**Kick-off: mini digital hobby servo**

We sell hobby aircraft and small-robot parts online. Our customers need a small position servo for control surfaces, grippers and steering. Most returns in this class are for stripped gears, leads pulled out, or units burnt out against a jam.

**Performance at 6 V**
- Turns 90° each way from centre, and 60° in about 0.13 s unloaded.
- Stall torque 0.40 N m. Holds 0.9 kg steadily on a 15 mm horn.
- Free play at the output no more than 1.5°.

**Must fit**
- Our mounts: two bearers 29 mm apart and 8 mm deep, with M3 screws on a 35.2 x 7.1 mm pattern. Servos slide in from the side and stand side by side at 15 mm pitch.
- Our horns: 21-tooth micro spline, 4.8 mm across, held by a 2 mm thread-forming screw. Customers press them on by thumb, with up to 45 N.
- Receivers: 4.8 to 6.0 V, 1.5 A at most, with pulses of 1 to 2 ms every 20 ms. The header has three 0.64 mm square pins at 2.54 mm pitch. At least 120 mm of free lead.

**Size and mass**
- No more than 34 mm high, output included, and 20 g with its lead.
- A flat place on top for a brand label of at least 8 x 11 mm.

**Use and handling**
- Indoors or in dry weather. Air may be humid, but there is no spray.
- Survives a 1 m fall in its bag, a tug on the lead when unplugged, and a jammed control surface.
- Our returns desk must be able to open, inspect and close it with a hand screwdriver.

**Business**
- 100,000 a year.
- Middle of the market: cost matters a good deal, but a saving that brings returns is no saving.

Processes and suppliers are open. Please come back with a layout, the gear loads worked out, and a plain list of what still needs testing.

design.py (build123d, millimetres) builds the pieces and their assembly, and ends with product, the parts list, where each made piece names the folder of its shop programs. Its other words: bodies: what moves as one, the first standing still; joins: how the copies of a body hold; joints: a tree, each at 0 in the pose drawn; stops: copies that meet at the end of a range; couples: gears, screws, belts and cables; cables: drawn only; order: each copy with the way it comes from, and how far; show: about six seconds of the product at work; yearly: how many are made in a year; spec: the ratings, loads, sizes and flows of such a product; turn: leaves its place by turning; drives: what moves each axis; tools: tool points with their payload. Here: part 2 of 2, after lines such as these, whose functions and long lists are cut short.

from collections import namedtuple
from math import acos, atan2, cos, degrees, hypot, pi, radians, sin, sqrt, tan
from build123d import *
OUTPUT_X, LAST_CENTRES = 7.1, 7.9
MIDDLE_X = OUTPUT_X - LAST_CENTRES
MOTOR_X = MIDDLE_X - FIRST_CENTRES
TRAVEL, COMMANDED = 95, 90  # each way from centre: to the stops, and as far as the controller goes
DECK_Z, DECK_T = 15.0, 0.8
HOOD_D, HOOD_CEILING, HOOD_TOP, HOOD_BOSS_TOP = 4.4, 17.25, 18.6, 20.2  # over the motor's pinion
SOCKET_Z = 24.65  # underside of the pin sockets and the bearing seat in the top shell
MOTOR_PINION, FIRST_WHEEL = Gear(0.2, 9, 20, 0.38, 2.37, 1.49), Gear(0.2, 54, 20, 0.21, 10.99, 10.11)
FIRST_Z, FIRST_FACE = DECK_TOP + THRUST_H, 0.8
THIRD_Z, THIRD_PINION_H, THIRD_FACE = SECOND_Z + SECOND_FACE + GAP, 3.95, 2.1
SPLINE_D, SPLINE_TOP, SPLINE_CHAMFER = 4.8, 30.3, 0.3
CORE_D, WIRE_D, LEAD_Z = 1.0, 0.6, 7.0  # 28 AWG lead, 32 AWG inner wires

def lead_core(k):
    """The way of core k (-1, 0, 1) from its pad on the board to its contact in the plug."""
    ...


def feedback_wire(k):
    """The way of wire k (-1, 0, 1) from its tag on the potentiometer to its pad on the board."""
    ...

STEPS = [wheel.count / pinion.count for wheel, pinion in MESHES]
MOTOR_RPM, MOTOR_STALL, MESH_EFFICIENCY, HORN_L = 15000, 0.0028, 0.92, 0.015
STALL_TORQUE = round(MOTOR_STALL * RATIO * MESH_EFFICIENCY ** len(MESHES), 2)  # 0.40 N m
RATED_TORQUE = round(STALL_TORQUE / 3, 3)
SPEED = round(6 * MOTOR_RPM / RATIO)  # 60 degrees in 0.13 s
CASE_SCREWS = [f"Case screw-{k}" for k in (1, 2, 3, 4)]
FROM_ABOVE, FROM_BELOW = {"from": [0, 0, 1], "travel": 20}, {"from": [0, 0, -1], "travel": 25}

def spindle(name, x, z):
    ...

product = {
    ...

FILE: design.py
    "joins": [
        ["Motor pinion-1", "Motor shaft-1", "press"],
        ["Motor can-1", "Middle shell-1", "glue"],
        ["Board-1", "Motor can-1", "solder"],
        ["First wheel-1", "First pinion-1", "overmould"],
        ["Bearing inner ring-1", "Output gear-1", "press"],
        ["Potentiometer shaft-1", "Output gear-1", "press"],
        ["Potentiometer body-1", "Middle shell-1", "snap"],
        ["Middle pin-1", "Middle shell-1", "press"],
        ["Outer pin-1", "Middle shell-1", "press"],
        ["Label-1", "Top shell-1", "glue"],
    ],
    "joints": [
        {**spindle("output", OUTPUT_X, SOCKET_Z), "range": [-TRAVEL, TRAVEL]},
        spindle("third gear", MIDDLE_X, THIRD_Z),
        spindle("second gear", MOTOR_X, HOOD_BOSS_TOP),
        spindle("first gear", MIDDLE_X, FIRST_Z),
        spindle("rotor", MOTOR_X, DECK_Z),
    ],
    "stops": [{"joint": "output", "at": end, "between": ["Output gear-1", "Top shell-1"]} for end in (-TRAVEL, TRAVEL)],
    "couples": [
        {"follows": "third gear", "drive": "output", "ratio": -STEPS[0], "between": ["Third gear-1", "Output gear-1"]},
        {"follows": "second gear", "drive": "third gear", "ratio": -STEPS[1], "between": ["Second gear-1", "Third gear-1"]},
        {"follows": "first gear", "drive": "second gear", "ratio": -STEPS[2], "between": ["First pinion-1", "Second gear-1"]},
        {"follows": "rotor", "drive": "first gear", "ratio": -STEPS[3], "between": ["Motor pinion-1", "First wheel-1"]},
    ],
    "drives": [{"joint": "output", "by": ["Motor can-1", "Motor shaft-1"], "rated": RATED_TORQUE, "peak": STALL_TORQUE, "speed": SPEED, "brake": False}],
    # The payload hangs on a 15 mm horn, which is supplied loose; the tool point stands on the spline
    "tools": [{"on": "Output gear-1", "at": [OUTPUT_X, 0, SPLINE_TOP], "payload_kg": round(RATED_TORQUE / HORN_L / 9.81, 1)}],
    # Rails: 4.8 to 6 V, 1.5 A at most, from the receiver by the red and brown cores; 3.3 V, 10 mA from the regulator U1.
    # Motor: 0.8 A at stall from the bridge Q1 to Q4 (1.5 A); its tabs are soldered through the board.
    # Potentiometer: 3.3 V and ground by the red and black wires; the yellow wire takes its wiper to the controller U2.
    # Command: pulses of 1 to 2 ms by the orange core to U2. It has no brake and no stop button: cutting the supply stops it.
    # The controller's program (position loop, dead time, cut-off after a lasting stall) is loaded at TP1 and is left out
    "cables": [
        *[{"d": CORE_D, "finish": f"{colour} plastic", "through": lead_core(k)} for k, colour in ((-1, "brown"), (0, "red"), (1, "orange"))],
        *[{"d": WIRE_D, "finish": f"{colour} plastic", "through": feedback_wire(k)} for k, colour in ((-1, "red"), (0, "yellow"), (1, "black"))],
    ],
    "order": [
        {"put": ["Middle shell-1"]},
        {"put": ["Motor can-1", "Motor shaft-1", "Motor pinion-1"], **FROM_BELOW},
        {"put": ["Potentiometer body-1", "Potentiometer shaft-1"], **FROM_BELOW},
        {"put": ["Potentiometer screw-1"], **FROM_BELOW},
        # The lead comes soldered to the board, with its plug and with the grommet moulded on; here they are three steps
        {"put": ["Grommet-1"], **FROM_BELOW},
        {"put": ["Board-1"], **FROM_BELOW},
        {"put": ["Plug-1", "Plug contact-1", "Plug contact-2", "Plug contact-3"], **FROM_ABOVE},
        # The first wheel is moulded on its pinion, not pushed on
        {"group": "first gear", "steps": [{"put": ["First pinion-1"]}, {"put": ["First wheel-1"], "from": [0, 0, -1], "travel": 3}]},
        {"put": ["@first gear"], "turn": {"at": [MIDDLE_X - FIRST_WHEEL.tip / 2, 0, FIRST_Z + FIRST_FACE], "axis": [0, -1, 0], "angle": 25},
         "path": [[0.9, 0, 0], [0, 0, 12]]},
        {"put": ["Middle pin-1", "Outer pin-1"], **FROM_ABOVE},
        {"put": ["Second gear-1"], **FROM_ABOVE},
        {"put": ["Output gear-1"], **FROM_ABOVE},
        {"put": ["Third gear-1"], **FROM_ABOVE},
        {"put": ["Bearing inner ring-1", "Bearing outer ring-1"], **FROM_ABOVE},
        {"put": ["Top shell-1"], **FROM_ABOVE},
        {"put": ["Bottom shell-1"], **FROM_BELOW},
        {"put": CASE_SCREWS, **FROM_BELOW},
        {"put": ["Label-1"], **FROM_ABOVE},
    ],
    "show": [
        {"move": {"output": COMMANDED}, "seconds": 1.2},
        {"move": {"output": -COMMANDED}, "seconds": 2},
        {"move": {"output": 40}, "seconds": 1.2},
        {"move": {"output": -40}, "seconds": 0.8},
        {"move": {"output": 0}, "seconds": 0.8},
    ],
    "spec": {
        "grams": 18,
        "volts": 6,
        "loads": [{"joint": "output", "newton_metres": STALL_TORQUE},
                  {"on": "Output gear-1", "newtons": 45, "way": [0, 0, -1], "at": [OUTPUT_X, 0, SPLINE_TOP]}],  # a thumb presses the horn on
    },
}
